We build and fly our own aircraft for industrial inspection and survey, and we lose too many days to rain. We want an all-weather, six-rotor electric aircraft (a hexacopter) to carry our cameras and sensors.

1. **Payload:** 5 kg under the belly, on four M4 screws at the corners of a 100 mm square. Payload plates are up to 150 mm square. Payloads hang up to 140 mm deep and must clear flat ground. They plug into an eight-pole M12 socket and take 12 V, 1 A.
2. **View:** from the centre of the payload face, nothing of the aircraft within 60° of straight down.
3. **Flight:** 10 minutes' hover with full payload, on 2 kW, and able to hold position in a 10 m/s wind.
4. **Batteries:** two of our stock packs in series, 44.4 V together. Each is 22.2 V, 10 Ah, 177 x 66 x 58 mm and 1.35 kg. Crews change them in the field without tools.
5. **Mass:** 8.2 kg with packs, without payload.
6. **Size:** 1.6 m across the turning rotors. It packs down without tools, and its largest piece fits a case 650 x 650 x 350 mm inside. It must be impossible to put it back together wrongly.
7. **Weather:** outdoors all year, in rain and strong sun, to IP44.
8. **Landing:** 250 N up on every foot at once, with 125 N sideways on each, without damage.
9. **Safety:** one hand action on the ground cuts all power. The rotors can't start until the crew has closed the aircraft and stepped back.
10. **Volume and cost:** 40 a year. This is a premium tool: reliability comes before price, but tooling must pay at that number.
11. **Making:** we have a general prototype and small-series shop for metal, plastics and electronics. Outside suppliers do castings, mouldings, composites, springs, finishing and circuit boards.

# The design

## What the brief fixes

The airframe adds up to about 9.3 kg with packs: rotors 0.9, arms 2.5, body and lid 3.2, packs 2.7. With payload that is 14.3 kg, or 140 N, so each rotor hovers at 23 N.

A hard landing sets the structure, not flight. Six feet at 250 N push the 14.3 kg up with 105 N a kilogram, nearly 11 g. The sideways 125 N acts 218 mm below the arm's axis. Across the arm it twists it with 27.3 N m; along the arm it adds as much bending.

## Layout

| Choice | Alternative | Why it loses |
|---|---|---|
| 445 mm propellers, motors 500 mm from centre | 500 mm propellers at 550 mm, the most that 1.6 m allows | About 11% less induced power, but bending at the tube's root rises by 17%, on an aircraft already over its mass |
| Arms that pull out | Folding arms | Hinged 285 mm out and swung a quarter turn, the pods still measure 775 mm across |
| Each motor pod is also a leg | Legs under the hull | A leg at the hull's rim, 223 mm out, stands 55° from straight down, inside the 60° view |
| Formed ASA hull | Carbon laminate hull | Lighter, but it would screen the satellite receiver and the three antennas inside |

Neighbouring propellers pass 55 mm apart. The arm plane is 218 mm above the floor, which puts the payload face at 155 mm and the spinner tips at 307 mm.

## Rotors and power

At 23.4 N through a 445 mm disc, ideal hover power is 183 W. Assuming a 70% efficient rotor, the shaft needs 262 W, or 0.53 N m at 4,700 rpm; the motor is rated for 0.65. With 85% in motor and controller, six rotors draw about 1.85 kW.

Full thrust is 45 N at 6,600 rpm. With the rotor taken as only 59% efficient there, it needs 1.2 N m, or 830 W, from an 850 W motor. Six rotors then lift 270 N, 1.92 times the weight. That takes fresh packs: at 44.4 V and 85%, the controllers' 20 A limit leaves 755 W, or about 42 N a rotor and 1.8 times the weight. In a 10 m/s wind, 0.2 m² of frontal area drags with about 12 N, a tilt of 5°.

The propeller bolts straight to the motor through an adapter. Two sealed ball bearings in the motor carry it.

## An arm that can't go in the wrong place

A turned sleeve on the 22 x 20 mm carbon tube plugs 49 mm into a collar in the hull. A hand lever closes the collar's slit head, an O-ring keeps rain out, and the connector mates as the arm goes in.

A 5 x 5 x 18 mm key takes the landing twist. 27.3 N m at 10 mm is 2.73 kN, on a collar flank of 13 x 2 mm: 105 MPa against a yield of 240. The key stands 12° above the arm plane for clockwise rotors and 12° below for the others, so neither kind seats in the other's collar: turned by 24° to let its key in, an arm is stopped 8 mm short by its connector.

With the drift along the arm, 250 N at 184 mm and 125 N at 218 mm bend the tube at the sleeve's mouth with 73 N m. Its section modulus of 331 mm³ gives 221 MPa, which a sample tube has to prove.

At the tip, two hardened 3 mm dowels, 17 mm apart, keep the motor seat upright. Each takes 1.6 kN, 227 MPa in shear.

## Frame and payload

Two plates, 28 mm apart, clamp six milled sockets. Four posts carry the payload from the lower plate, past the hull. That plate is 4 mm thick and the upper 1.5.

A payload's sideways swing in a landing sets the 4 mm. Hanging 140 mm deep, it swings with 5/14.3 of 750 N. That is 262 N at 115 mm below the plate, which along the diagonal of the posts, 141 mm, adds 214 N to one post's 131 N. A 2.5 mm plate is estimated to bear 228 MPa at the posts with 133 N on each; 345 N would make that 591 MPa, against a yield of 240. Bending stress falls with the square of the thickness, so 4 mm brings it down to 231 MPa. This is still the tightest place in the frame.

## Hatch

The packs go in from above, through a 207 x 152 mm opening. Two tongues hook the lid's front edge, and two sprung catches hold the rear. The catches sit outside one unbroken foam ring, which the lid squeezes from 3 to 2 mm. Nothing passes through the seal.

## Materials and processes at 40 a year

| Pieces | Material | Process | What it asks of the shape |
|---|---|---|---|
| Hull shells | ASA | Vacuum forming, routing | Draft, rounded edges, one wall |
| Plates, ribs, beams, deck | Aluminium 6061-T6 | Laser cutting | Flat parts with tabs and slots |
| Battery tray, controller bracket | Aluminium 5052-H32 | Laser cutting, bending | 2 mm inside radii |
| Arm sockets | Aluminium 6061-T6 | Milling | Rounded window corners |
| Collars, sleeves, payload posts, propeller adapters and plates | Aluminium 6061-T6 | Turning, then milling or drilling | Round bodies |
| Motor seats | Aluminium 7075-T6 | Milling | Access from all six sides |
| Lid, hatch frame, catches and cases, pods, feet, spinners, connector holders, seam strips | PA12 | Powder printing | Paint on outside pieces, to seal them |
| Power board | FR4 | Circuit-board supplier | Room for fuses and terminals |
| Catch springs | Stainless steel 304 | Coiling | A peg to keep them straight |
| Gasket, pads | Foam, silicone | Laser cutting | Flat outlines |

Only the hull needs forming tools. Motors, propellers, tubes, speed controllers, radios, levers, connectors and fasteners are bought.

## Wiring

The packs connect in series through two anti-spark plugs rated at 110 A. Pulling either one opens the circuit. On the board, two 100 A fuses feed the arms, and each arm has its own 30 A fuse. The controllers are limited to 15 A, and to 20 A for 10 s: 120 A in all.

Power and signal leads run inside the tubes. Each speed controller hangs in its pod on a bracket that presses against the wall, so the rotor's wash cools it. Its leads rise from drip loops. A safety button in the open hatch only permits arming; the transmitter arms the craft after the lid is shut.

## Assembly and service

1. Screw the sockets between the plates, then fit collars, electronics and harness.
2. Bond the frame and seam strips into the lower shell, the hatch frame into the upper shell, and the upper shell on, with elastic polyurethane that follows the shells in the sun.
3. Screw the catches beside the hatch opening, and the battery tray in through it.
4. Build each arm with its motor and pod, then plug it in.
5. Fit propellers and spinners, strap the packs down, plug them in and close the lid.

The arm fuses are reached through the hatch with the tray out. Lever threads and arm receptacles are changed from outside. The hull itself stays bonded, so a collar bent in a crash means cutting the seam at the works.

## Check against the brief

| Need | Verdict |
|---|---|
| Payload | Interfaces met: four M4 on a 100 mm square, the M12 socket 110 mm out, clear of a 150 mm plate, and 155 mm of room for 140; the 12 V, 1 A supply and the 5 kg lift are to be tested |
| View | Met: the feet start beyond 72°, and 60° must be clear |
| 10 minutes, 2 kW | To be tested: 80% of 444 Wh lasts 10.7 minutes at 2 kW |
| 10 m/s wind | To be tested; with 12 N of drag the rotors must give 141 N, of about 250 N |
| Stock packs, no tools | Met: side by side they take 177 x 134 mm, in an opening 207 x 144 mm at its narrowest; catches, straps and plugs are worked by hand |
| 8.2 kg | **Missed:** about 9.3 kg; metal plates and plastic shells cost the difference. No cheap change saves 1.1 kg, and the latches, fuses and pull plug asked for below add more: will the buyer accept the final mass? |
| 1.6 m across | Met: 1,445 mm |
| Packing | Met for the 650 x 650 x 350 mm case, with hand levers: body 571 mm across and 127 mm high; a loose arm is 495 mm long with its propeller in line, and 307 mm high |
| No wrong assembly | Met for rotor direction by the keys and connectors; **missed** for the levers, since nothing prevents one being left open |
| IP44, strong sun | **Missed** at the motors: they are varnished and drained, not sealed, and the 4 mm gap under each spinner and the open blade slots in its skirt admit the 1 mm wire of IP44. The aircraft needs motors that are themselves enclosed to IP44, unless the buyer exempts them. The hull and the sun are to be tested |
| Landing | To be tested: with a 140 mm deep payload swinging sideways, the lower plate has only about 4% in hand by the sum above, so drop tests with such a payload have to prove it |
| Safety | **Missed** in part: pulling one plug cuts all power, but the lid has to come off first. Nothing senses the lid, so the arming order rests on the crew. The link between the packs needs a sealed pull plug outside the hull, locked against vibration. A lid sensor must bar arming on the ground until the lid is shut and a delay for stepping back has run |
| 40 a year, cost | Not shown: only the hull needs forming tools, but they and the pieces have to be costed at that number |
| Making | Met: the shop's metal, plastics and electronics work covers the pieces; springs, finishing and the power board go to suppliers |

Three weak spots remain. Only the lever's friction stops an arm from sliding out, even when a drifting landing pulls it with 125 N, so it needs a pull test. Each collar must get a latch that snaps in as the arm seats, and holds it with the lever open too. Full-thrust runs with the aircraft tied down must show that an arm held so, but not clamped, does no harm. The pack leads are unfused up to the board, so each pack needs a fuse close to it that carries the 120 A peak. There is no contactor, because one that dropped out in flight would bring the aircraft down.

The model that follows has none of these changes yet. All of them hold up its release; the mass waits for the buyer's answer.

design.py (build123d, millimetres) builds the pieces and their assembly, and ends with product, the parts list, where each made piece names the folder of its shop programs. Its other words: bodies: what moves as one, the first standing still; joins: how the copies of a body hold; joints: a tree, each at 0 in the pose drawn; stops: copies that meet at the end of a range; springs: their two ends; cables: drawn only; order: each copy with the way it comes from, and how far; show: about six seconds of the product at work; carries: the load of its use; yearly: how many are made in a year; spec: the ratings, loads, sizes and flows of such a product; drives: what moves each axis; tools: tool points with their payload; balances: it walks, flies, swims or balances. Part 1 of 4:

FILE: design.py
"""All-weather industrial hexacopter: a sealed lens body, six plug-in arms, and a rotor on each landing pod."""

import functools
import math

from build123d import *


LOW = (Align.CENTER, Align.CENTER, Align.MIN)
HIGH = (Align.CENTER, Align.CENTER, Align.MAX)
SIDEWAYS, UNDER, OUTWARD = Rot(90, 0, 0), Rot(180, 0, 0), Rot(0, 90, 0)  # turn z to an arm's -y, downward, and along the arm

# Layout. Along an arm, places named _AT count from the body's centre; x runs outward, y anticlockwise.
REACH = 500  # body centre to motor axis
ARM_Z = 218  # arm plane and shell seam above the floor
ARMS, FIRST_ARM = 6, 30
SECTOR = 360 // ARMS
AZIMUTHS = [FIRST_ARM + SECTOR * k for k in range(ARMS)]
PROP_ANGLES = [89, 96, 87, 90, 91, 89]
LEVER_ANGLES, LEVER_STOP = [70, 95, 90, 85, 92, 115], 186.5  # where each clamp lever points when shut, and where it meets the boss and is lifted to go on

# Holes for ISO metric screws
CLEAR = {3: 3.4, 4: 4.5, 5: 5.3, 6: 6.4}
PITCH = {3: 0.5, 4: 0.7}
RUN_OUT = 2  # pitches of tap drill beyond a blind thread
CLINCH_D, INSERT_D, COUNTERBORE_D, COUNTERSINK_D = 4.2, 4, 6, 6.8
GLUE = 0.15  # bond line
PIN_D, PIN_L, PIN_HOLE_D = 3, 4, 3.05  # dowels that clock the bonded joints of an arm

# Shells, from the arm plane, formed ASA here
SHELL_WALL, SEAM = 1.8, GLUE  # wall, and the bond line between the two rims
DOME = (0, [(1100, 6), (215, 34), (24, 87)])  # radius of the flat, then arcs outward: radius, slope at its end
BELLY = (80, [(250, 31.5), (26.6, 87)])  # its flat is the payload face
BOSS_END, BOSS_D, BOSS_TAPER, BOSS_ROOT, BOSS_BLEND = 262.5, 28.5, 11, 195, 6
PLINTH_L, PLINTH_W, PLINTH_R, PLINTH_H, PLINTH_EDGE, PLINTH_BLEND, PLINTH_DRAFT, LEDGE_Z = 228, 177, 8, 15, 2.5, 3, 5, 58
OPENING_L, OPENING_W, OPENING_R, OPENING_PLAY = 216, 162, 5, 0.3
STRIP_H, STRIP_T, STRIP_SPAN, STRIP_TAIL_H, STRIP_TAIL_T = 14, 3, 43, 6, 1  # seam strips
PORT_AT, PORT_AZIMUTH, PORT_D, PORT_PAD_D, PORT_PAD_PROUD = 110, 60, 16.2, 28, 1  # flat pad for the payload socket, clear of a 150 mm payload plate
BREATHER_AT, M12_HOLE_D = (36, -64), 12.2  # the barometer's open port and the hull's drain, in the belly's flat

# Hatch, from the ledge, ribbed nylon here
LID_L, LID_W, LID_R, LID_H, LID_T, LID_SKIRT, LID_GAP = 222, 171, 5, 6, 2, 1.5, 1
LID_RIM_H, LID_END_H, LID_PLAY, LID_RIB_T, LID_RIB_H, LID_RIB_X, LID_RIB_Y, LID_NOTCH = 6, 12, 0.3, 1.5, 4, 60, 35, 50
COAMING_H, COAMING_W, COAMING_FOOT = 2, 4, (221, 170, 3.5)  # its foot is bonded under the ledge
HATCH_L, HATCH_W, HATCH_R = 207, 152, 2.5  # the clear opening takes two 16 Ah packs of 180 x 74 x 65, one after the other
SILL_X, SILL_Y, SILL_R, SILL_Z = 50, 68, 5, 0.2  # at the rear corners coaming and gasket step in, round two sills that lie outside the seal and drain over the ledge
GASKET_W, GASKET_T = 3, 3  # one unbroken ring of very soft silicone foam, squeezed by a third with 30 N
# Two tongues hook the lid's front edge under the coaming. On each sill a sprung catch lies over two hooks of the lid, and a button in the rear skirt pushes it off them with 5 to 10 N
CATCH_X, CATCH_PLAY, TONGUE_W, KEEPER_W, KEEPER_DEPTH = 80, 0.3, 16, 20, 3
TONGUE_REACH, TONGUE_SLOPE, TONGUE_H = 2.7, 35, 3.3
HOOK_X, HOOK_W, HOOK_T, HOOK_REACH, HOOK_Z, HOOK_RAMP = 6.5, 5, 2.2, 2, (0.4, 2.1), 1.2
LID_TILT = 3  # about its tongues, until the rear of its rim stands clear and it is drawn off along their slope
CATCH_W, CATCH_Z, CATCH_TRAVEL, CATCH_PROUD, CATCH_BAR, CATCH_BUTTON, CATCH_FLANGE = 22, (0.3, 3.8), 2.8, 3, 3.3, 3, (3, 5.2, 1.5)
CASE_W, CASE_Y, CASE_BACK, CASE_SCREWS, CASE_SCREW_Y, CASE_FOOT, CASE_PEG = 46, (72.2, 83.5), 1.3, 37, 77, 1.7, (2.4, 7.5)
INSERT_DEPTH, INSERT_BOSS_D = 4.5, 7.4  # blind
SPRING_D, SPRING_WIRE, SPRING_COILS, SPRING_FREE = 3.5, 0.4, 13, 17.5  # 3.1 N as it sits, 4.7 N pressed

# Frame. Plates, aluminium sheet here
SHEET, FRAME_GAP = 1.5, 28
LOWER_T = 4  # the lower plate is thicker, since the payload's posts hang from it, and one bears 345 N when a deep payload swings in a landing
PLATE_APOTHEM, PLATE_HORN_W, WINDOW_R = 179, 34, 8
BAY_X, BAY_W, BAY_R, SHELF_RIB_X = (-82, 105), 157, 5, -108  # battery opening of the upper plate, and the rib under the sockets beside it
SERVICE_L, SERVICE_W, SERVICE_ARM = 192, 140, 82  # cross-shaped opening of the lower plate
SIDE_WINDOW = [(28, 94), (112, 94), (112, 122), (28, 170)]
END_WINDOW_X, END_WINDOW_W, LEAD_WINDOW = (134, 162), 112, (20, 104)
CABLE_HOLE_AT, FRAME_GROMMET, LEAD_GROMMET, GROMMET_FLANGE = 152, (20, 25, 15), (12, 16, 8), 2  # each grommet's hole, flange and bore
RIB_APOTHEM, RIB_L, RIB_TABS, RIB_WINDOWS = 172, 162, (-55, 55), 3
BEAM_Y, BEAM_L, BEAM_TABS, BEAM_WINDOWS = 83, 236, (-100, -35, 35, 100), 5
TAB_W, TAB_PLAY, WEB_WINDOW_L, WEB_WINDOW_H = 12, 0.2, 36, 14
LOWER_TAB_PLAY = 0.6  # the thicker plate takes wider slots, which adhesive fills round the tabs
SOCKET_AT, SOCKET_L, SOCKET_BLOCK, SOCKET_W, SOCKET_NOSE_D, SOCKET_BORE = 172, 76, 40, 30, 26, 23
SOCKET_HOLES = [(x, y) for x in (5, 35) for y in (-12, 12)]
SOCKET_THREAD, SOCKET_WINDOW_L, SOCKET_WINDOW_W, SOCKET_WINDOW_R = 6.5, 24, 15, 4.5
LEAD_IN = 0.5

# Payload posts, avionics deck and battery tray
POST_SQUARE, POST_D, POST_FLANGE_D, POST_FLANGE_H, POST_NOSE_D, POST_PROUD, POST_THREAD = 100, 8, 18, 5, 10, 5, 9  # payload face: four M4 on a square
POSTS, POST_HOLE_D = [(x * POST_SQUARE / 2, y * POST_SQUARE / 2) for x in (-1, 1) for y in (-1, 1)], 11.5  # adhesive fills the belly's holes
DECK_X, DECK_W, DECK_WINDOW = (-68, 106), 88, (80, 56)
BOARD_X, BOARD_L, BOARD_W, BOARD_T, BOARD_R, BOARD_HOLE_D, STANDOFF_H = -8, 108, 80, 1.6, 3, 3.2, 8
BOARD_WINGS, BOARD_CELL = (74, 136), 24  # they reach out between the posts, with a cell for each arm: an outlet, and its fuse beside it
BOARD_CELLS = [(k * BOARD_CELL * side, side) for side in (1, -1) for k in (1, 0, -1)]  # x and side, arm by arm
CELL_OUTLET_X, CELL_FUSE_X, CELL_FUSE_Y, CELL_SCREW_Y = -4.3, 7.3, 30.5, 52
CLIP_PINS, CLIP_HOLE_D = (0, 7.62, 26.59, 34.21), 2.54  # two clips for a 6.3 x 32 cartridge fuse
BOARD_HOLES = [(x, y) for x in (-49, 49) for y in (-35, 35)] + [(side * CELL_OUTLET_X, side * CELL_SCREW_Y) for side in (1, -1)]
BOARD_ARM_PLUGS = [(x + side * CELL_OUTLET_X, side) for x, side in BOARD_CELLS]
BOARD_OUTLET_X, BOARD_OUTLETS = 49, {"payload": 21, "video": 7, "autopilot": -7, "reserve": -21}
BOARD_PLUG_PROUD = 6.5  # how far the noses of the XT30s stand past the edge
TERMINALS = [(-46, side * y) for side in (1, -1) for y in (8.5, 22)]  # two for plus, two for minus
TERMINAL_SIZE, TERMINAL_PITCH, TERMINAL_PIN, TERMINAL_HOLE_D = (10, 10, 7), 4.435, 1.13, 1.85  # REDCUBE M5
LUG_PALM, LUG_T, LUG_REACH, LUG_TUBE_D, LUG_BORE, LUG_BARREL = 9.5, 1.7, 18.25, 5.5, 3.8, 8  # tubular cable lug 6 mm2, M5
PILOT_X, PILOT_PLATE, PILOT_SIZE = 80, (46, 80), (42, 54, 15)
DAMPERS, DAMPER_H, DAMPER_D, DAMPER_NECK = [(x, y) for x in (-16, 16) for y in (-33, 33)], 10, 9, 6
TRAY_X, TRAY_FLAT, TRAY_W, TRAY_EARS, TRAY_LIP, BEND_R = 11, 177, 132, (98, 150), 10, 2  # its ears pass between the hatch's sills; the packs leave a hand's room at the plugs
TRAY_HOLES, TRAY_RELIEF_D = [(x, y) for x in (-44, 44) for y in (-70, 70)], 9
TRAY_WINDOWS, TRAY_WINDOW = [(x, y) for x in (-22, 22, 75) for y in (-31, 31)], (26, 42)
PAD_L, PAD_W, PAD_T = 170, 126, 3
PACK_SIZE, PACK_Y, PACK_BOOT, PACK_BOOT_X = (177, 66, 58), 34, (12, 26, 8), 50  # 6S, 10 Ah, with its leads on top
STRAP_X, STRAP_W, STRAP_T = 27, 20, 1.2
HANDLE_X, HANDLE_T, HANDLE_BIGHT = 5, 1, (20, 7)  # a sling round each pack's middle; its slack lies in two bights beside the leads, and draws up to a handle 25 high
INLET_X, INLET_Y, INLET_BODY, INLET_FLANGE, INLET_SCREWS, INLET_H = -93, 36, (15, 32), (19, 52, 3), 43, 17  # QS8 panel socket, upright in the hatch
BUTTON_AT, USB_AT = (INLET_X, 0), (INLET_X, -70)  # safety button and service socket, in the hatch beside the plugs
PLUG_H, PLUG_NOSE, PLUG_GRIP, QS8_WALL, QS8_PITCH = 17, 12, 0.02, 1.5, 14
XT30_PINS, PIN_PLAY = (7.6, 5, 1.9), 0.3  # behind the face that the halves meet on, apart, and their holes
XT30_BODY, XT30_WALL, XT30_L, XT30_SHROUD_L = (5.2, 10.2), 0.8, 9, 13
GNSS_AT, GNSS_AZIMUTH, GNSS_D, GNSS_H = 152, 60, 50, 14  # its compass stands midway between two arms' leads
RADIOS = {"Command receiver": ((0, -108), (40, 22, 10)), "Telemetry radio": ((0, -140), (44, 28, 12)), "Video transmitter": ((119, 0), (24, 40, 12))}
ANTENNAS = {"Command antenna": (-122, -36), "Telemetry antenna": (122, -36), "Video antenna": (122, 36)}  # they hang under the frame, and look down through the belly
ANTENNA_D, ANTENNA_L, ANTENNA_STUD = 10, 30, 8.5

# Root collar with its lever
COLLAR_AT, COLLAR_TAIL, COLLAR_HEAD, COLLAR_L, COLLAR_D, COLLAR_BORE = 212, 36, 53, 73, 26, 20
COLLAR_FLOOR, COLLAR_SEAT_D, COLLAR_SEAT_L, COLLAR_WAY_D, COLLAR_WAY_Z = 6, 19.6, 10, 12, -2.5  # its end wall bears the receptacle
COLLAR_RIB_Y, COLLAR_RIB_H, COLLAR_BLEND = 16.5, 8, 4.5
LUG_L, LUG_Y, LUG_H, LUG_R, LUG_CHAMFER, LEVER_Y = 11, 19.5, 20, 3, 3, 14
SLIT, CROSS_SLIT = 2, 1.5
SEAL_X, SEAL_CORD, SEAL_GROOVE_D, SEAL_GROOVE_W = 42, 1.5, 22.4, 2  # O-ring 20 x 1.5
# The key takes a landing's whole twist of 27 N m, with 105 MPa on the collar's flank, and enters before the connector does
KEY_W, KEY_L, KEY_SUNK, KEY_BACK, KEYWAY_W, KEYWAY_DEPTH, KEYWAY_Y = 5, 18, 3, 9.7, 5.05, 19.2, 14.5  # DIN 6885 A
KEY_ANGLE = 12
LEVER_L, LEVER_H, LEVER_HUB_D, LEVER_GRIP_T, LEVER_GRIP_H, LEVER_STUD = 30, 12, 9, 2.6, 6.5, 20
LEVER_RING_D, LEVER_RING_Z, LEVER_RECESS, LEVER_SCREW_D = 12, (2.5, 4.5), (6, 2.5), 5
BUSH_D, BUSH_PITCH, BUSH_L, BUSH_SUNK = 6, 0.75, 8, 0.5  # the lever's thread is a steel insert, which is renewed from below

# Arm
TUBE_D, TUBE_BORE = 22, 20
SLEEVE_D, SPIGOT_L, SPIGOT_D, SPIGOT_BORE, SLEEVE_L, SLEEVE_BORE, SLEEVE_DEPTH = 24.6, 49, 19.92, 15, 80, TUBE_D + 2 * GLUE, 28
SPIGOT_BORE_L, SLEEVE_WAY, DRILL_POINT = 29, 11, 140  # behind the plug's holder the bore narrows, to carry the key
SLEEVE_AT = COLLAR_AT + COLLAR_L - SPIGOT_L
TIP_AT, TIP_L, TIP_RING_L, TIP_RING_D, TIP_BORE, TIP_DEPTH, TIP_SLIT = 437, 31, 10.5, 25.6, 22.05, 20, 1
FLANGE_D, FLANGE_L, FLARE_R = 31, 1, 9
CABLE_BORE, CABLE_Z, TIP_GROMMET_BORE = 9, -5.5, 7  # the leads leave low, under the seat
TIP_LUG_W, TIP_LUG_Z, TIP_LUG_R, TIP_BLEND, PINCH_Z, PINCH_SUNK = 11, 20, 4, 2.5, 16, 2
PILOT_D, PILOT_DEPTH, FLANGE_THREAD = 25, 1, 7.5
FLANGE_HOLES = [(-9.2, 2.5), (0, 9.5), (9.2, 2.5)]  # y, z
FLANGE_PINS, FLANGE_PIN_L, FLANGE_PIN_DEPTH = [(-8.5, -4.5), (8.5, -4.5)], 12, 7  # two hardened dowels keep the motor seat upright against a landing's twist
TUBE_AT = SLEEVE_AT + SLEEVE_L - SLEEVE_DEPTH
TUBE_L = TIP_AT + TIP_DEPTH - TUBE_AT
TUBE_PIN = 5  # from each end of the tube to its dowel, underneath
MR30_BODY, MR30_WALL, MR30_PITCH, MR30_NOSE, MR30_L, MR30_SHROUD_L = (5, 11.5), 0.6, 3.5, 6.1, 9, 16  # three-pole connector of each arm
MR30_GAP = 0.5  # its halves stay so far apart when the sleeve's shoulder seats
HOLDER_L, HOLDER_FLOAT, HOLDER_PLAY, HOLDER_GAP, HOLDER_SET_X, HOLDER_SET_L = 28, 0.35, 0.1, 0.5, 24, 4
FUNNEL_L, FUNNEL_FLARE, FUNNEL_PLAY, HOLDER_SCREW_Z, HOLDER_FOOT, VENT_D, VENT_Z = 2.5, 1, 0.3, 6.9, 4, 2.5, -6

# Motor seat and speed controller, from the motor's mounting face. Sized for a foot that lands with 250 N, and 125 N from any side
SEAT_Z, SEAT_T, SEAT_R, SEAT_FLAT, SEAT_BACK, UPRIGHT_T = 212, 6, 29, 27.5, -22, 6.5
SEAT_WINDOW_AT, SEAT_WINDOW_W, SEAT_WINDOW_ARC, SEAT_RELIEF = 21.25, 7.5, 40, 118
SEAT_CENTRE_D, SEAT_THREAD, SEAT_HEEL_X, SEAT_HEEL_R, SEAT_HEEL_H = 12, 7, -14, 19, 4
TUNNEL_W, TUNNEL_END, TUNNEL_ROOF = 9, -20.5, 2.5  # the leads pass under the heel, out of the bell's reach
UPRIGHT_X, AXIS_Z = TIP_AT + TIP_L - REACH, ARM_Z - SEAT_Z
POD_SCREWS = (-90, 0, 90)
MOTOR_CIRCLE, AIR_HOLE_AT, AIR_HOLE_D = 25, 13, 6  # four M3 on a 25 mm circle, as on 40-size outrunners, and four air holes between them
BRACKET_W, BRACKET_T, BRACKET_R, BRACKET_X = 24, 1, 2, -12
WING_D, WING_TOP, WING_H, WING_BEND, WING_FLAT, WING_ARC = 53.3, -36, 55, 36, 2, 114  # two wings spring against the pod, whose wall the rotor's wash cools
WING_PRELOAD = 1.5  # degrees that each wing stands open before it goes in
ESC_SIZE, ESC_TOP, ESC_SCREWS, ESC_THREAD, ESC_PAD, ESC_PLUG_Y = (14, 26, 47), -28, (-36, -67), 6, 0.5, 7
ESC_PLUG_L, BOOT_T, BOOT_TAIL, DRIP_R = 22, 0.8, 5, 9.5  # its two connectors hang under it, each in a shrunk boot, and the leads come up to them from a drip loop

# Silicone wire of 8, 10 and 16 AWG, a signal or coaxial lead, and a lead of several cores
PACK_LEAD_D, MAIN_D, POWER_D, SIGNAL_D, CORES_D = 6.3, 5.5, 3, 1.6, 2.5

# Motor 4216, 18 slots and 24 poles
MOTOR_D, MOTOR_BASE_D, MOTOR_BASE_H, MOTOR_TUBE_D, MOTOR_TUBE_H, MOTOR_H, MOTOR_HUB_D = 48, 36, 5.5, 16, 30, 39, 22
STATOR_D, STATOR_Z, STACK, SLOTS, POLES, AIR_GAP, MAGNET_T, COIL_END = 42, 11, 16, 18, 24, 0.3, 1.6, 3
BELL_Z, BELL_RIM, BELL_SPOKES = 6, 31, 5
SHAFT_D, BEARING_D, BEARING_W, BEARING_Z = 5, 13, 4, (1.5, 26)  # bearings 695
STUB_D, STUB_L, HUB_SCREW = 4, 5, 6  # propeller hub: 4 mm centre hole, M3 screws 12 apart

BLADE = [(9, 9.6, 9.6, 5.6, 0), (19, 10.4, 10.6, 5.4, 3), (30, 11, 13.2, 5, 13), (42, 11, 18.4, 4.4, 20), (55, 11.2, 23.4, 4, 21),
         (68, 11.4, 27, 3.7, 19.5), (82, 11.3, 28.8, 3.5, 17.5), (98, 10.9, 28.8, 3.3, 15), (118, 10.3, 27.4, 3, 12.5), (143, 9, 24.5, 2.7, 10.3),
         (169, 7.3, 20.8, 2.3, 8.7), (194, 5.2, 17, 1.9, 7.6), (208, 3.4, 15.2, 1.6, 7), (217, 0.5, 14.2, 1.3, 6.8), (222, -5.5, 13.6, 0.9, 6.6)]
PROP_HUB = (26, 20, 6)
ADAPTER_D, ADAPTER_FOOT_D, ADAPTER_FOOT_H, ADAPTER_H, ADAPTER_STUB, ADAPTER_THREAD = 20, 23, 7, 19, 9, 7.5
CAP_H, CAP_SCREW_DEPTH, CAP_SEAT_DEPTH = 7, 3.2, 1.3  # propeller plate
PROP_Z = SEAT_Z + MOTOR_H + ADAPTER_H
CAP_Z = PROP_Z + PROP_HUB[2]

# Pod, foot and spinner: arcs from the tip, as radius and slope at the end, then straight on
POD_ARCS = [(7, 70), (340, 82.7), (780, 90)]
POD_TOP, POD_WALL, FOOT_H, FOOT_WALL, NOTCH_R = 231, 1.3, 78, 2, 16.2
FOOT_SPIGOT_D, FOOT_SPIGOT_L, FOOT_SPIGOT_T, BULKHEAD_Z, BULKHEAD_T, DRAIN_D = 45, 8, 1.3, 92, 1.3, 2
POD_HOLE_D, POD_LEDGE_BORE, POD_LEDGE_H, POD_RAMP = 3.2, 55.2, 3, 4  # the wings, 54.5 across when free, pass the seat's ledge untouched
POD_BORE, POD_LEAD_IN, POD_PAD_PAST = WING_D + 0.1, 12, 4  # two pads that the wings lie on, the long cone that closes them, and the degrees that a pad is wider at each end
SPINNER_ARCS = [(5, 40), (73.5, 89)]
SPINNER_Z, SPINNER_H, SPINNER_WALL = 235, 72, 1.2
BLADE_SLOT_W, BLADE_SLOT_H, BLADE_SLOT_R = 27, 42.5, 3
SPINNER_POST_D, SPINNER_FLOOR, SPINNER_NOSE_D = 8.6, 1.6, 5.85
SPINNER_RIB_T, SPINNER_RIB_R, SPINNER_RIB_PLAY, SPINNER_SHELF_Z, SPINNER_SHELF_R = 4, 8, 1.2, 14.5, 21  # ribs tie the two halves of the skirt together


def sin(a):
    return math.sin(math.radians(a))


def cos(a):
    return math.cos(math.radians(a))


def tan(a):
    return math.tan(math.radians(a))


def turned_by(angle, x, y):
    return x * cos(angle) - y * sin(angle), x * sin(angle) + y * cos(angle)


def tap_drill(d):
    return d - PITCH[d]


def drill_depth(d, thread):
    return thread + RUN_OUT * PITCH[d]


def blind_thread(d, depth):
    """The room of a blind tapped hole, from z = 0 down."""
    with BuildPart(mode=Mode.PRIVATE) as room:
        Cylinder(d / 2, depth, align=HIGH)
        Cylinder(tap_drill(d) / 2, drill_depth(d, depth), align=HIGH)
    return room.part


def half_section(points, plane=Plane.XY):
    with BuildSketch(plane, mode=Mode.PRIVATE) as section:
        Polygon(*points, align=None)
    return section.sketch


def hollow_corners(builder):
    """The corners that point inward, on the outline of a sketch that is being built."""
    face = builder.faces()[0]
    around = lambda v: sum(face.is_inside((v.X + 0.3 * cos(a), v.Y + 0.3 * sin(a), 0)) for a in range(5, 360, 10))
    return [v for v in face.outer_wire().vertices() if around(v) > 19]


# ---------------------------------------------------------------- shells


def tangent_arcs(arcs, flat=0, inset=0):
    """Arcs that run on from each other, from a crown at depth 0: centre as (r, depth), radius, first and last slope."""
    r, depth, first, out = flat, 0, 0, []
    for radius, last in arcs:
        centre = (r - radius * sin(first), depth + radius * cos(first))
        out.append((centre, radius - inset, first, last))
        r, depth, first = centre[0] + radius * sin(last), centre[1] - radius * cos(last), last
    return out


def on_arc(arc, slope):
    (r, depth), radius = arc[:2]
    return r + radius * sin(slope), depth - radius * cos(slope)


def lens_depth(shape):
    last = tangent_arcs(shape[1], shape[0])[-1]
    return on_arc(last, last[3])[1]


def lens_section(shape, inset=0):
    """Half of the section of a half lens, dome up, its seam on y = 0."""
    height, arcs = lens_depth(shape), tangent_arcs(shape[1], shape[0], inset)
    centre, radius, first, _ = arcs[-1]
    arcs[-1] = (centre, radius, first, math.degrees(math.acos((centre[1] - height) / radius)))
    points = [[(r, height - depth) for r, depth in (on_arc(arc, t) for t in (arc[2], (arc[2] + arc[3]) / 2, arc[3]))] for arc in arcs]
    with BuildSketch(mode=Mode.PRIVATE) as section:
        with BuildLine():
            for three in points:
                ThreePointArc(*three)
            Polyline(points[-1][-1], (0, 0), (0, height - inset), *([points[0][0]] if shape[0] else []))
        make_face()
    return section.sketch


def boss_radius(at, inset=0):
    return BOSS_D / 2 + (BOSS_END - at) * tan(BOSS_TAPER) - inset / cos(BOSS_TAPER)


def plinth(inset):
    spread = 2 * (PLINTH_H * tan(PLINTH_DRAFT) - inset)
    with BuildPart(mode=Mode.PRIVATE) as raised:
        with BuildSketch(Plane.XY.offset(LEDGE_Z - inset - PLINTH_H)):
            RectangleRounded(PLINTH_L + spread, PLINTH_W + spread, PLINTH_R + spread / 2)
        extrude(amount=PLINTH_H, taper=PLINTH_DRAFT)
        fillet(raised.faces().sort_by(Axis.Z)[-1].edges(), PLINTH_EDGE - inset)
    return raised.part


PORT = turned_by(PORT_AZIMUTH, PORT_AT, 0)
BELLY_Z = -lens_depth(BELLY)
PORT_Z = BELLY_Z - PORT_PAD_PROUD


def port_pad(inset):
    r, height = PORT_PAD_D / 2 - inset * tan(22.5), 10
    with BuildPart(mode=Mode.PRIVATE) as pad:
        with Locations((0, 0, -PORT_Z - inset)):
            Cone(r + height, r, height, align=HIGH)
        fillet(pad.faces().sort_by(Axis.Z)[-1].edges(), PLINTH_EDGE - inset)
    return pad.part


@functools.cache
def half_body(upper, inset=0, past=0):
    """Half of the body with its six half bosses, dome up on z = 0; past lengthens the bosses and closes them with a cone."""
    end = BOSS_END + past
    boss = half_section([(BOSS_ROOT, 0), (end + past, 0), (end, boss_radius(end, inset)), (BOSS_ROOT, boss_radius(BOSS_ROOT, inset))])
    with BuildPart(mode=Mode.PRIVATE) as body:
        revolve(Plane.XZ * lens_section(DOME if upper else BELLY, inset), Axis.Z)
        cone = revolve(boss, Axis.X, 180, mode=Mode.PRIVATE)
        with PolarLocations(0, ARMS, FIRST_ARM):
            add(cone)
        roots = [e for f in body.faces().filter_by(GeomType.CONE) for e in f.edges() if e.geom_type not in (GeomType.LINE, GeomType.CIRCLE)]
        fillet(roots, BOSS_BLEND + inset)
        if upper:
            split(bisect_by=Plane.XY.offset(LEDGE_Z - inset - 0.5), keep=Keep.BOTTOM)
            add(plinth(inset))
            fillet([e for e in body.edges(Select.NEW) if e.geom_type != GeomType.LINE and e.center().Z > LEDGE_Z - inset - PLINTH_H], PLINTH_BLEND + inset)
        else:
            with Locations((PORT[0], -PORT[1])):
                add(port_pad(inset))
    return body.part


BOSS_PAST = 2.5
DECK_Z = BELLY_Z + SHELL_WALL + POST_FLANGE_H
UPPER_Z, LOWER_Z = FRAME_GAP / 2, -FRAME_GAP / 2 - LOWER_T  # undersides of the frame plates


def make_upper_shell():
    with BuildPart() as shell:
        add(half_body(True))
        add(half_body(True, SHELL_WALL, BOSS_PAST), mode=Mode.SUBTRACT)
        split(bisect_by=Plane.XY.offset(SEAM / 2))
        with BuildSketch(Plane.XY.offset(LEDGE_Z)):
            RectangleRounded(OPENING_L, OPENING_W, OPENING_R)
        extrude(amount=-2 * SHELL_WALL, mode=Mode.SUBTRACT)
    return shell.part


def belly_holes():
    """Places and diameters in the lower shell, which is drawn belly up."""
    return [((x, -y), d) for (x, y), d in [*[(at, POST_HOLE_D) for at in POSTS], (PORT, PORT_D), (BREATHER_AT, M12_HOLE_D)]]


def make_lower_shell():
    with BuildPart() as shell:
        add(half_body(False))
        add(half_body(False, SHELL_WALL, BOSS_PAST), mode=Mode.SUBTRACT)
        split(bisect_by=Plane.XY.offset(SEAM / 2))
        with BuildSketch(Plane.XY.offset(-PORT_Z)):
            for at, d in belly_holes():
                with Locations(at):
                    Circle(d / 2)
        extrude(amount=-2 * SHELL_WALL - PORT_PAD_PROUD, mode=Mode.SUBTRACT)
    return shell.part


def seam_outline(inset):
    """The inside of the body with the two bosses beside +x, level with the edges of a seam strip's tails."""
    z = STRIP_TAIL_H / 2
    (r, depth), radius = tangent_arcs(DOME[1], DOME[0], inset)[-1][:2]
    flank = [(at, math.sqrt(boss_radius(at, inset) ** 2 - z**2)) for at in (BOSS_ROOT, BOSS_END)]
    with BuildSketch(mode=Mode.PRIVATE) as inside:
        Circle(r + math.sqrt(radius**2 - (depth - lens_depth(DOME) + z) ** 2))
        for side in (1, -1):
            Polygon(*[turned_by(side * SECTOR / 2, x, y) for x, y in [(x, -y) for x, y in flank] + flank[::-1]], align=None)
        fillet(hollow_corners(inside), BOSS_BLEND + inset)
    return inside.sketch


def make_seam_strip():
    """Laps the seam from inside, between two bosses; its tails run along their flanks up to the collars."""
    inset, end = SHELL_WALL + GLUE, COLLAR_AT + COLLAR_TAIL - 0.5
    with BuildPart() as strip:
        with BuildSketch(Plane.XZ.rotated((0, 0, -STRIP_SPAN / 2))):
            for depth, mode in ((inset, Mode.ADD), (inset + STRIP_T, Mode.SUBTRACT)):
                add(lens_section(DOME, depth), mode=mode)
                add(lens_section(BELLY, depth).mirror(Plane.XZ), mode=mode)
            Rectangle(2 * BOSS_END, STRIP_H, mode=Mode.INTERSECT)
        revolve(axis=Axis.Z, revolution_arc=STRIP_SPAN)
        with BuildSketch():
            add(seam_outline(inset + 0.1))
            add(seam_outline(inset + 0.1 + STRIP_TAIL_T), mode=Mode.SUBTRACT)
            Polygon((0, 0), turned_by(-SECTOR / 2, end, 0), (end / cos(SECTOR / 2), 0), turned_by(SECTOR / 2, end, 0), align=None, mode=Mode.INTERSECT)
        extrude(amount=STRIP_TAIL_H / 2, both=True)
    return strip.part


# ---------------------------------------------------------------- hatch

CATCHES, EDGE_Y, LID_UNDER = [(-CATCH_X, 0), (CATCH_X, 0)], HATCH_W / 2, LID_H - LID_T
RIM, RIM_Y = (HATCH_L - 2 * LID_PLAY, EDGE_Y + SILL_Y - 2 * LID_PLAY), (SILL_Y - EDGE_Y) / 2  # its size, and its centre
SPRING_Y, SPRING_Z, BUTTON_Y = CASE_Y[0] + CASE_BACK, sum(CATCH_Z) / 2, LID_W / 2 + CATCH_PROUD
SPRING_L, CATCH_Y = BUTTON_Y - CATCH_BUTTON - SPRING_Y, SPRING_Y + CATCH_TRAVEL
BAR_Y = CATCH_Y + CATCH_BAR  # the edge that the hooks snap under
CATCH_HOLES = [(side * CASE_SCREWS / 2, CASE_SCREW_Y) for side in (-1, 1)]


def hatch_outline(grow=0):
    """The clear opening, or a line that runs so far outside it."""
    x, y, sill_x, sill_y = HATCH_L / 2 + grow, EDGE_Y + grow, SILL_X + grow, SILL_Y + grow
    with BuildSketch(mode=Mode.PRIVATE) as outline:
        Polygon((-x, -y), (x, -y), (x, sill_y), (sill_x, sill_y), (sill_x, y), (-sill_x, y), (-sill_x, sill_y), (-x, sill_y), align=None)
        hollow = hollow_corners(outline)
        fillet([v for v in outline.vertices() if v not in hollow], HATCH_R + grow)
        fillet(hollow_corners(outline), SILL_R - grow)
    return outline.sketch


def make_hatch_frame():
    """Its neck stands up through the shell and carries the coaming. The lid's tongues reach into two keepers at the front."""
    foot, back = -SHELL_WALL - GLUE, -EDGE_Y - KEEPER_DEPTH
    keeper = [(back, -LID_H), (-EDGE_Y, -LID_H), (-EDGE_Y, 0), (back, -KEEPER_DEPTH * tan(TONGUE_SLOPE))]
    with BuildPart() as frame:
        with BuildSketch(Plane.XY.offset(foot)):
            RectangleRounded(OPENING_L - 2 * OPENING_PLAY, OPENING_W - 2 * OPENING_PLAY, OPENING_R - OPENING_PLAY)
        extrude(amount=SILL_Z - foot)
        extrude(hatch_outline(COAMING_W), COAMING_H)
        with BuildSketch(Plane.XY.offset(foot)):
            RectangleRounded(*COAMING_FOOT[:2], PLINTH_R)
            RectangleRounded(HATCH_L, HATCH_W, HATCH_R, mode=Mode.SUBTRACT)
            with Locations(*CATCHES), Locations(*CATCH_HOLES):
                Circle(INSERT_BOSS_D / 2)
        extrude(amount=-COAMING_FOOT[2])
        extrude(hatch_outline(), LID_H, both=True, mode=Mode.SUBTRACT)
        chamfer(frame.faces().sort_by(Axis.Z)[-1].inner_wires()[0].edges(), LEAD_IN)
        for x, _ in CATCHES:
            extrude(half_section(keeper, Plane.YZ.offset(x)), KEEPER_W / 2, both=True, mode=Mode.SUBTRACT)
        with Locations((0, 0, SILL_Z)), Locations(*CATCHES), Locations(*CATCH_HOLES):
            Cylinder(INSERT_D / 2, INSERT_DEPTH, align=HIGH, mode=Mode.SUBTRACT)
    return frame.part


def make_hatch_lid():
    """Nothing passes through it inside the gasket. Its rim guides it in the opening, and is deeper at the ends, to keep it flat."""
    low, front, rear, tip = LID_UNDER - LID_RIM_H, RIM_Y - RIM[1] / 2, RIM_Y + RIM[1] / 2, -EDGE_Y - TONGUE_REACH
    tongue = [(front + LID_RIB_T + LID_RIB_H, LID_UNDER), (front, LID_UNDER), (front, LID_PLAY * tan(TONGUE_SLOPE)), (tip, -TONGUE_REACH * tan(TONGUE_SLOPE)),
              (tip, -TONGUE_H), (front + LID_RIB_T, -TONGUE_H)]
    end = [(front + LID_RIB_H, low), (-LID_RIB_Y, LID_UNDER - LID_END_H), (LID_RIB_Y, LID_UNDER - LID_END_H), (rear - LID_RIB_H, low)]
    (under, over), nose, shank = HOOK_Z, BAR_Y - HOOK_REACH, BAR_Y + CATCH_PLAY
    hook = [(shank, LID_UNDER), (shank, over), (nose, over), (nose, under + HOOK_RAMP), (nose + HOOK_RAMP, under), (shank + HOOK_T, under), (shank + HOOK_T, LID_UNDER)]
    with BuildPart() as lid:
        with BuildSketch(Plane.XY.offset(LID_GAP)):
            RectangleRounded(LID_L, LID_W, LID_R)
        extrude(amount=LID_H - LID_GAP)
        fillet(lid.faces().sort_by(Axis.Z)[-1].edges(), LID_T / 2)
        with BuildSketch():
            RectangleRounded(LID_L - 2 * LID_SKIRT, LID_W - 2 * LID_SKIRT, LID_R - LID_SKIRT)
            with Locations((0, LID_W / 2)):  # notches in the skirt, for a finger and for the buttons
                Rectangle(LID_NOTCH, 4 * LID_SKIRT)
                with Locations(*CATCHES):
                    Rectangle(CATCH_W + 4 * CATCH_PLAY, 4 * LID_SKIRT)
        extrude(amount=LID_UNDER, mode=Mode.SUBTRACT)
        with BuildSketch(Plane.XY.offset(LID_UNDER)), Locations((0, RIM_Y)):
            RectangleRounded(*RIM, HATCH_R)
            RectangleRounded(*[size - 2 * LID_RIB_T for size in RIM], HATCH_R - LID_RIB_T, mode=Mode.SUBTRACT)
        extrude(amount=-LID_RIM_H)
        for side in (1, -1):
            extrude(half_section(end, Plane.YZ.offset(side * (RIM[0] - LID_RIB_T) / 2)), LID_RIB_T / 2, both=True)
            extrude(half_section(tongue, Plane.YZ.offset(side * CATCH_X)), TONGUE_W / 2, both=True)
            for x, _ in CATCHES:
                extrude(half_section(hook, Plane.YZ.offset(x + side * HOOK_X)), HOOK_W / 2, both=True)
        with BuildSketch(Plane.XY.offset(LID_UNDER)):
            with Locations((0, RIM_Y)), GridLocations(LID_RIB_X, 0, 3, 1):
                Rectangle(LID_RIB_T, RIM[1] - LID_RIB_T)
            with GridLocations(0, 2 * LID_RIB_Y, 1, 2):
                Rectangle(RIM[0] - LID_RIB_T, LID_RIB_T)
        extrude(amount=-LID_RIB_H)
    return lid.part


def gasket_sketch():
    with BuildSketch() as ring:
        add(hatch_outline(LEAD_IN + GASKET_W))
        add(hatch_outline(LEAD_IN), mode=Mode.SUBTRACT)
    return ring.sketch


def make_hatch_gasket():
    with BuildPart() as gasket:
        extrude(gasket_sketch(), GASKET_T)
    return gasket.part


def make_hatch_catch():
    """A button with a prong on each side of the spring. Each prong has a window for a hook, and ends in a bar with a ramp above and a square face below."""
    (low, high), (flange_w, flange_l, flange_t), end = CATCH_Z, CATCH_FLANGE, BUTTON_Y - CATCH_BUTTON
    window = [(CATCH_Y, low), (end, low), (end, high), (BAR_Y - HOOK_RAMP, high), (BAR_Y, high - HOOK_RAMP), (BAR_Y, HOOK_Z[1]), (CATCH_Y, HOOK_Z[1])]
    on_floor = (Align.CENTER, Align.MIN, Align.MIN)
    with BuildPart() as catch:
        with Locations((0, CATCH_Y, low)):
            Box(CATCH_W, BUTTON_Y - CATCH_Y, high - low, align=on_floor)
            fillet(catch.faces().sort_by(Axis.Y)[-1].edges().filter_by(Axis.Z), LID_SKIRT)
            Box(CATCH_W + 2 * flange_w, flange_l, flange_t, align=on_floor)
            Box(SPRING_D + 2 * CATCH_PLAY, end - CATCH_Y, high - low, align=on_floor, mode=Mode.SUBTRACT)
        for side in (1, -1):
            extrude(half_section(window, Plane.YZ.offset(side * HOOK_X)), HOOK_W / 2 + 1.5 * CATCH_PLAY, both=True, mode=Mode.SUBTRACT)
    return catch.part


def make_catch_spring():
    return ring(SPRING_D, SPRING_D - 2 * SPRING_WIRE, SPRING_L)


def make_catch_case():
    """Screwed to the sill. Its cheeks lie over the catch's flanges and end their travel; its back carries the spring on a peg."""
    (front, rear), (flange_w, flange_l, flange_t), height = CASE_Y, CATCH_FLANGE, CATCH_Z[1] - SILL_Z
    on_floor = (Align.CENTER, Align.MIN, Align.MIN)
    with BuildPart() as case:
        with BuildSketch(Plane.XY.offset(SILL_Z)), Locations((0, (front + rear) / 2)):
            RectangleRounded(CASE_W, rear - front, 2)
        extrude(amount=height)
        with Locations((0, SPRING_Y, SILL_Z)):
            Box(CATCH_W + 2 * CATCH_PLAY, rear - front, height, align=on_floor, mode=Mode.SUBTRACT)
            Box(CATCH_W + 2 * (flange_w + CATCH_PLAY), flange_l + CATCH_TRAVEL, flange_t + CATCH_PLAY, align=on_floor, mode=Mode.SUBTRACT)
        with Locations(Pos(0, SPRING_Y, SPRING_Z) * SIDEWAYS):
            Cylinder(CASE_PEG[0] / 2, CASE_PEG[1], align=HIGH)
        with Locations((0, 0, SILL_Z + CASE_FOOT)), Locations(*CATCH_HOLES):
            Cylinder(CLEAR[3] / 2, CASE_FOOT, align=HIGH, mode=Mode.SUBTRACT)
            Cylinder(COUNTERBORE_D / 2 + 0.1, height, align=LOW, mode=Mode.SUBTRACT)
    return case.part


# ---------------------------------------------------------------- frame

FRAME_HOLES = [turned_by(a, SOCKET_AT + x, y) for a in AZIMUTHS for x, y in SOCKET_HOLES]
INLET_HOLES = [(INLET_X, side * INLET_Y + y * INLET_SCREWS / 2) for side in (1, -1) for y in (-1, 1)]


def bent_strip(start, flats, bends, radii, t):
    """The section of a strip that starts along +x with its middle at start; a positive bend turns left."""
    (x, y), heading, sides = start, 0, ([], [])
    beside = lambda px, py, way, side: (px - side * t / 2 * sin(way), py + side * t / 2 * cos(way), 0)
    for length, bend, radius in zip(flats, [*bends, 0], [*radii, 0]):
        x1, y1 = x + length * cos(heading), y + length * sin(heading)
        arm = math.copysign(radius + t / 2, bend)
        cx, cy = x1 - arm * sin(heading), y1 + arm * cos(heading)
        arc = [(cx + arm * sin(way), cy - arm * cos(way), way) for way in (heading, heading + bend / 2, heading + bend)]
        for edges, side in zip(sides, (1, -1)):
            if length:
                edges.append(Edge.make_line(beside(x, y, heading, side), beside(x1, y1, heading, side)))
            if bend:
                edges.append(Edge.make_three_point_arc(*(beside(*p, side) for p in arc)))
        x, y, heading = arc[-1]
    ends = [Edge.make_line(beside(*p, 1), beside(*p, -1)) for p in ((*start, 0), (x, y, heading))]
    return Face(Wire([*sides[0], *sides[1], *ends]))

def plate_sketch(upper, clinch_d=CLINCH_D):
    horn = SOCKET_AT + SOCKET_BLOCK
    play = TAB_PLAY if upper else LOWER_TAB_PLAY
    with BuildSketch() as plate:
        RegularPolygon(PLATE_APOTHEM, ARMS, major_radius=False, rotation=FIRST_ARM)
        with PolarLocations(0, ARMS, FIRST_ARM):
            Rectangle(horn, PLATE_HORN_W, align=(Align.MIN, Align.CENTER))
        corners = plate.vertices().group_by(lambda v: round(math.hypot(v.X, v.Y)))
        fillet(corners[0], WINDOW_R)
        fillet(plate.vertices().group_by(lambda v: round(math.hypot(v.X, v.Y)))[-1], 3)
        with BuildSketch(mode=Mode.SUBTRACT) as windows:
            if not upper:
                Rectangle(SERVICE_L, SERVICE_ARM)
                Rectangle(SERVICE_ARM, SERVICE_W)
            for sx in (-1, 1):
                for sy in (-1,) if upper and sx > 0 else (-1, 1):  # the upper plate stays whole under the satellite receiver
                    Polygon(*[(sx * x, sy * y) for x, y in SIDE_WINDOW][:: sx * sy], align=None)
                with Locations((sx * sum(END_WINDOW_X) / 2, 0)):
                    Rectangle(END_WINDOW_X[1] - END_WINDOW_X[0], END_WINDOW_W)
            fillet(windows.vertices(), WINDOW_R)
        with Locations(*FRAME_HOLES):
            Circle(CLEAR[3] / 2, mode=Mode.SUBTRACT)
        with PolarLocations(RIB_APOTHEM, ARMS, FIRST_ARM + SECTOR / 2), Locations(*[(0, y) for y in RIB_TABS]):
            Rectangle(SHEET + play, TAB_W + play, mode=Mode.SUBTRACT)
        with Locations(*[(SHELF_RIB_X, y) for y in RIB_TABS]):
            Rectangle(SHEET + play, TAB_W + play, mode=Mode.SUBTRACT)
        with Locations(*[(x, side * BEAM_Y) for x in BEAM_TABS for side in (-1, 1)]):
            Rectangle(TAB_W + play, SHEET + play, mode=Mode.SUBTRACT)
        with Locations(*(INLET_HOLES if upper else TRAY_HOLES)):
            Circle(clinch_d / 2, mode=Mode.SUBTRACT)
        with Locations(USB_AT):  # the socket above, its lead below
            Circle((M12_HOLE_D if upper else LEAD_GROMMET[0]) / 2, mode=Mode.SUBTRACT)
        if upper:
            with Locations((sum(BAY_X) / 2, 0)):
                RectangleRounded(BAY_X[1] - BAY_X[0], BAY_W, BAY_R, mode=Mode.SUBTRACT)
            with Locations(BUTTON_AT):
                Circle(PORT_D / 2, mode=Mode.SUBTRACT)
            with Locations((INLET_X, 0)), GridLocations(0, 2 * INLET_Y, 1, 2):
                RectangleRounded(INLET_BODY[0] + 0.8, INLET_BODY[1] + 0.8, 1, mode=Mode.SUBTRACT)
        else:
            with PolarLocations(CABLE_HOLE_AT, ARMS, FIRST_ARM):
                Circle(FRAME_GROMMET[0] / 2, mode=Mode.SUBTRACT)
            with Locations(*POSTS):
                Circle(CLEAR[4] / 2, mode=Mode.SUBTRACT)
            with Locations(*ANTENNAS.values()):
                Circle(CLEAR[6] / 2, mode=Mode.SUBTRACT)
            with Locations((INLET_X, 0)):
                RectangleRounded(*LEAD_WINDOW, WINDOW_R, mode=Mode.SUBTRACT)
    return plate.sketch


def web_sketch(length, tabs, windows):
    with BuildSketch() as web:
        Rectangle(length, FRAME_GAP)
        with Locations(*[(x, LOWER_Z) for x in tabs]):
            Rectangle(TAB_W, LOWER_T + FRAME_GAP + SHEET, align=(Align.CENTER, Align.MIN))
        with GridLocations((length - 10) / windows, 0, windows, 1):
            SlotOverall(WEB_WINDOW_L, WEB_WINDOW_H, mode=Mode.SUBTRACT)
    return web.sketch


def deck_sketch(clinch_d=CLINCH_D):
    with BuildSketch() as deck:
        with Locations((sum(DECK_X) / 2, 0)):
            RectangleRounded(DECK_X[1] - DECK_X[0], DECK_W, WINDOW_R / 2)
        with Locations((-POST_SQUARE / 2, 0), (POST_SQUARE / 2, 0)):
            SlotCenterToCenter(POST_SQUARE, POST_FLANGE_D, rotation=90)
        with Locations(*[(BOARD_X + x, y / 2) for x, y in BOARD_HOLES[-2:]]):
            SlotCenterToCenter(CELL_SCREW_Y, POST_FLANGE_D, rotation=90)
        fillet(hollow_corners(deck), WINDOW_R / 2)
        with Locations((BOARD_X, 0)):
            RectangleRounded(*DECK_WINDOW, WINDOW_R, mode=Mode.SUBTRACT)
            with Locations(*BOARD_HOLES):
                Circle(clinch_d / 2, mode=Mode.SUBTRACT)
        with Locations((PILOT_X, 0)):
            RectangleRounded(PILOT_PLATE[0] - 12, PILOT_PLATE[0], WINDOW_R, mode=Mode.SUBTRACT)
            with Locations(*DAMPERS):
                Circle(DAMPER_NECK / 2, mode=Mode.SUBTRACT)
        with Locations(*POSTS):
            Circle(POST_D / 2 + GLUE, mode=Mode.SUBTRACT)
    return deck.sketch


def pilot_plate_sketch():
    with BuildSketch() as plate:
        RectangleRounded(*PILOT_PLATE, WINDOW_R / 2)
        with Locations(*DAMPERS):
            Circle(DAMPER_NECK / 2, mode=Mode.SUBTRACT)
    return plate.sketch


def pad_sketch():
    with BuildSketch() as pad:
        RectangleRounded(PAD_L, PAD_W, WINDOW_R / 2)
    return pad.sketch


def make_upper_plate():
    with BuildPart() as plate:
        extrude(plate_sketch(True), SHEET)
    return plate.part


def make_lower_plate():
    with BuildPart() as plate:
        extrude(plate_sketch(False), LOWER_T)
    return plate.part


def make_rib():
    with BuildPart() as rib:
        extrude(web_sketch(RIB_L, RIB_TABS, RIB_WINDOWS), SHEET)
    return rib.part


def make_beam():
    with BuildPart() as beam:
        extrude(web_sketch(BEAM_L, BEAM_TABS, BEAM_WINDOWS), SHEET)
    return beam.part


def make_avionics_deck():
    with BuildPart() as deck:
        extrude(deck_sketch(), SHEET)
    return deck.part


def make_autopilot_plate():
    with BuildPart() as plate:
        extrude(pilot_plate_sketch(), SHEET)
    return plate.part


def make_battery_pad():
    with BuildPart() as pad:
        extrude(pad_sketch(), PAD_T)
    return pad.part


STRAP_Y = PACK_Y + PACK_SIZE[1] / 2


def tray_holes():
    with BuildSketch(mode=Mode.PRIVATE) as holes:
        with Locations(*TRAY_HOLES):
            Circle(CLEAR[3] / 2)
        with Locations(*POSTS):
            Circle(TRAY_RELIEF_D / 2)
        with Locations(*TRAY_WINDOWS):
            RectangleRounded(*TRAY_WINDOW, WINDOW_R)
        with GridLocations(2 * STRAP_X, 2 * STRAP_Y + STRAP_T, 2, 2):
            SlotCenterToCenter(STRAP_W + 1, 3)
    return holes.sketch


def tray_ears():
    with BuildSketch(mode=Mode.PRIVATE) as ears:
        RectangleRounded(*TRAY_EARS, WINDOW_R / 2)
    return ears.sketch


def make_battery_tray():
    with BuildPart() as tray:
        extrude(Plane.XZ * bent_strip((TRAY_X, SHEET / 2), [TRAY_FLAT / 2, TRAY_LIP], [90], [BEND_R], SHEET), TRAY_W / 2, both=True)
        mirror(about=Plane.YZ.offset(TRAY_X))
        extrude(tray_ears(), SHEET)
        extrude(tray_holes(), SHEET, mode=Mode.SUBTRACT)
    return tray.part


COLLAR_PIN_AT = COLLAR_AT + COLLAR_FLOOR / 2


def make_arm_socket():
    """Stands between the frame plates; its nose reaches into the boss and takes the collar."""
    r = SOCKET_BORE / 2
    with BuildPart() as socket:
        Box(SOCKET_BLOCK, SOCKET_W, FRAME_GAP, align=(Align.MIN, Align.CENTER, Align.CENTER))
        with BuildSketch(Plane.YZ):
            Circle(SOCKET_NOSE_D / 2)
        extrude(amount=SOCKET_L)
        revolve(half_section([(0, 0), (SOCKET_L, 0), (SOCKET_L, r + LEAD_IN), (SOCKET_L - LEAD_IN, r), (0, r)]), Axis.X, mode=Mode.SUBTRACT)
        with BuildSketch():
            with Locations((SOCKET_BLOCK / 2, 0)):
                RectangleRounded(SOCKET_WINDOW_L, SOCKET_WINDOW_W, SOCKET_WINDOW_R)
        extrude(amount=FRAME_GAP, both=True, mode=Mode.SUBTRACT)
        for side in (1, -1):
            with Locations(*[Location((x, y, side * FRAME_GAP / 2), (90 - 90 * side, 0, 0)) for x, y in SOCKET_HOLES]):
                add(blind_thread(3, SOCKET_THREAD), mode=Mode.SUBTRACT)
        with Locations(Pos(COLLAR_PIN_AT - SOCKET_AT, 0, 0) * SIDEWAYS):
            Cylinder(PIN_HOLE_D / 2, SOCKET_W, align=LOW, mode=Mode.SUBTRACT)
    return socket.part


POST_NOSE_H = SHELL_WALL + POST_PROUD
POST_L = LOWER_Z - BELLY_Z + POST_PROUD
POST_PROFILE = [(0, POST_NOSE_D / 2 - LEAD_IN), (LEAD_IN, POST_NOSE_D / 2), (POST_NOSE_H, POST_NOSE_D / 2), (POST_NOSE_H, POST_FLANGE_D / 2),
                (POST_NOSE_H + POST_FLANGE_H, POST_FLANGE_D / 2), (POST_NOSE_H + POST_FLANGE_H, POST_D / 2), (POST_L - LEAD_IN, POST_D / 2), (POST_L, POST_D / 2 - LEAD_IN)]


def make_payload_post():
    """Leads the payload from an M4 hole in the belly up to the frame."""
    with BuildPart() as post:
        revolve(half_section([(0, 0), *[(r, z) for z, r in POST_PROFILE], (0, POST_L)], Plane.XZ), Axis.Z)
        with Locations(Location((0, 0, POST_L)), Location((0, 0, 0), (180, 0, 0))):
            add(blind_thread(4, POST_THREAD), mode=Mode.SUBTRACT)
    return post.part


TERMINAL_PINS = [(x * TERMINAL_PITCH, y * TERMINAL_PITCH) for x in (-1, 0, 1) for y in (-1, 0, 1) if x or y]
BOARD_EDGE_Y = BOARD_WINGS[1] / 2
OUTLET_PIN_Y = BOARD_EDGE_Y - XT30_PINS[0]


def board_outline():
    with BuildSketch(mode=Mode.PRIVATE) as cross:
        Rectangle(BOARD_L, BOARD_W)
        Rectangle(*BOARD_WINGS)
        fillet(cross.vertices(), BOARD_R)
    return cross.sketch


def make_power_board():
    with BuildPart() as board:
        with BuildSketch():
            add(board_outline())
            with Locations(*BOARD_HOLES):
                Circle(BOARD_HOLE_D / 2, mode=Mode.SUBTRACT)
            with Locations(*TERMINALS):
                Circle(CLEAR[5] / 2, mode=Mode.SUBTRACT)
                with Locations(*TERMINAL_PINS):
                    Circle(TERMINAL_HOLE_D / 2, mode=Mode.SUBTRACT)
            with Locations(*[(x, side * OUTLET_PIN_Y) for x, side in BOARD_ARM_PLUGS]), GridLocations(XT30_PINS[1], 0, 2, 1):
                Circle(XT30_PINS[2] / 2, mode=Mode.SUBTRACT)
            with Locations(*[(x + side * CELL_FUSE_X, side * (CELL_FUSE_Y + y)) for x, side in BOARD_CELLS for y in CLIP_PINS]):
                Circle(CLIP_HOLE_D / 2, mode=Mode.SUBTRACT)
        extrude(amount=BOARD_T)
    return board.part


# ---------------------------------------------------------------- arm

TAIL_R, NECK_X = SOCKET_BORE / 2 - GLUE / 2, BOSS_END - COLLAR_AT
CONE_R, NECK_R = (round(boss_radius(COLLAR_AT + x, SHELL_WALL + GLUE), 2) for x in (COLLAR_TAIL, NECK_X))
COLLAR_PROFILE = [(0, TAIL_R - LEAD_IN), (LEAD_IN, TAIL_R), (COLLAR_TAIL, TAIL_R), (COLLAR_TAIL, CONE_R), (NECK_X, NECK_R), (COLLAR_HEAD, NECK_R)]
LEVER_X = COLLAR_HEAD + LUG_L / 2
SLIT_END = COLLAR_HEAD - CROSS_SLIT / 4
COLLAR_PIN_R = SOCKET_NOSE_D / 2 - PIN_L - 1  # the floor of its dowel's hole


def collar_sketch(lug):
    """The collar's head, seen from outboard: a ring with a rib over the keyway, and with the lever's lug."""
    r, corner = COLLAR_D / 2, (-COLLAR_RIB_Y, COLLAR_RIB_H / 2)
    touch = math.degrees(math.atan2(corner[1], corner[0]) - math.acos(r / math.hypot(*corner)))
    y, z = r * cos(touch), r * sin(touch)
    with BuildSketch(mode=Mode.PRIVATE) as head:
        Circle(r)
        Polygon((y, z), corner, (corner[0], -corner[1]), (y, -z), align=None)
        if lug:
            low = -LUG_H / 2
            Polygon((0, low), (LUG_Y - LUG_CHAMFER, low), (LUG_Y, low + LUG_CHAMFER), (LUG_Y, -low), (0, -low), align=None)
            fillet(hollow_corners(head), COLLAR_BLEND)
    return head.sketch


def root_collar(hand):
    """Pinned and bonded into the socket, with a cone that the boss is bonded to. The lever draws its slit head onto the arm. Hand 1 takes an anticlockwise rotor."""
    r, seat = COLLAR_BORE / 2, COLLAR_FLOOR + COLLAR_SEAT_L
    bore = [(COLLAR_FLOOR, 0), (COLLAR_L, 0), (COLLAR_L, r + LEAD_IN), (COLLAR_L - LEAD_IN, r), (seat, r), (seat, COLLAR_SEAT_D / 2), (COLLAR_FLOOR, COLLAR_SEAT_D / 2)]
    with BuildPart() as collar:
        extrude(Plane.YZ.offset(COLLAR_HEAD) * collar_sketch(True), LUG_L)
        with BuildSketch():
            with Locations((LEVER_X, 0)):
                RectangleRounded(LUG_L, 2 * LUG_Y, LUG_R)
        extrude(amount=COLLAR_D, both=True, mode=Mode.INTERSECT)
        extrude(Plane.YZ.offset(COLLAR_HEAD) * collar_sketch(False), COLLAR_L - COLLAR_HEAD)
        revolve(half_section([(0, 0), *COLLAR_PROFILE, (COLLAR_HEAD, 0)]), Axis.X)
        revolve(half_section(bore), Axis.X, mode=Mode.SUBTRACT)
        with BuildSketch(Plane.YZ):
            with Locations((0, COLLAR_WAY_Z)):
                Circle(COLLAR_WAY_D / 2)
            with Locations((0, HOLDER_SCREW_Z)):
                Circle(1.5)
        extrude(amount=COLLAR_FLOOR, mode=Mode.SUBTRACT)
        with Locations(Pos(COLLAR_PIN_AT - COLLAR_AT, -COLLAR_PIN_R, 0) * SIDEWAYS):
            Cylinder(PIN_HOLE_D / 2, COLLAR_D, align=LOW, mode=Mode.SUBTRACT)
        with BuildSketch(Plane.YZ.offset(SEAL_X)):
            Circle(SEAL_GROOVE_D / 2)
        extrude(amount=SEAL_GROOVE_W / 2, both=True, mode=Mode.SUBTRACT)
        with BuildSketch(Plane.YZ.offset(COLLAR_L)):
            with PolarLocations(KEYWAY_Y / 2, 1, 180 + hand * KEY_ANGLE):
                SlotOverall(KEYWAY_Y, KEYWAY_W)
        extrude(amount=-KEYWAY_DEPTH, mode=Mode.SUBTRACT)
        with Locations((COLLAR_HEAD, 0, 0)):
            Box(CROSS_SLIT, LUG_Y, 2 * COLLAR_D, align=(Align.MAX, Align.MIN, Align.CENTER), mode=Mode.SUBTRACT)
        with BuildSketch(Plane.XZ):
            with Locations((COLLAR_L, 0)):
                SlotCenterToCenter(2 * (COLLAR_L - SLIT_END), SLIT)
        extrude(amount=-LUG_Y, mode=Mode.SUBTRACT)
        with Locations((LEVER_X, LEVER_Y, 0)):
            Cylinder((BUSH_D - BUSH_PITCH) / 2, LUG_H, align=LOW, mode=Mode.SUBTRACT)
            Cylinder(BUSH_D / 2, LUG_H, align=HIGH, mode=Mode.SUBTRACT)
    return collar.part


def make_root_collar_cw():
    return root_collar(-1)


def make_root_collar_ccw():
    return root_collar(1)


EDGE = 0.4
SLEEVE_PROFILE = [(0, SPIGOT_D / 2 - 0.6), (1.6, SPIGOT_D / 2), (SPIGOT_L, SPIGOT_D / 2), (SPIGOT_L, SLEEVE_D / 2 - LEAD_IN), (SPIGOT_L + LEAD_IN, SLEEVE_D / 2),
                  (SLEEVE_L - EDGE, SLEEVE_D / 2), (SLEEVE_L, SLEEVE_D / 2 - EDGE)]
SLEEVE_INSIDE = [(SLEEVE_L, SLEEVE_BORE / 2 + EDGE), (SLEEVE_L - EDGE, SLEEVE_BORE / 2), (SLEEVE_L - SLEEVE_DEPTH, SLEEVE_BORE / 2), (SLEEVE_L - SLEEVE_DEPTH, SLEEVE_WAY / 2)]
SPIGOT_INSIDE = [(SPIGOT_BORE_L + (SPIGOT_BORE - SLEEVE_WAY) / 2 / tan(DRILL_POINT / 2), SLEEVE_WAY / 2), (SPIGOT_BORE_L, SPIGOT_BORE / 2), (0, SPIGOT_BORE / 2)]


def key_place(hand):
    """The middle of the key's seat in the root sleeve; its z runs outward."""
    return Pos(SPIGOT_L - KEY_BACK, 0, 0) * Rot(hand * KEY_ANGLE, 0, 0) * SIDEWAYS * Pos(0, 0, SPIGOT_D / 2 - KEY_SUNK)


def root_sleeve(hand):
    """Pinned and bonded to the tube. Its spigot plugs into the collar up to the shoulder, and carries the key."""
    with BuildPart() as sleeve:
        revolve(half_section([*SLEEVE_PROFILE, *SLEEVE_INSIDE, *SPIGOT_INSIDE]), Axis.X)
        with BuildSketch(Plane(key_place(hand))):
            SlotOverall(KEY_L + KEYWAY_W - KEY_W, KEYWAY_W)
        extrude(amount=KEY_SUNK, mode=Mode.SUBTRACT)
        with Locations(Pos(TUBE_AT + TUBE_PIN - SLEEVE_AT, 0, 0) * UNDER):
            Cylinder(PIN_HOLE_D / 2, SLEEVE_D, align=LOW, mode=Mode.SUBTRACT)
        with Locations((HOLDER_SET_X, 0, 0)):
            Cylinder(1.5, SLEEVE_D, align=LOW, mode=Mode.SUBTRACT)
    return sleeve.part


def make_root_sleeve_cw():
    return root_sleeve(-1)
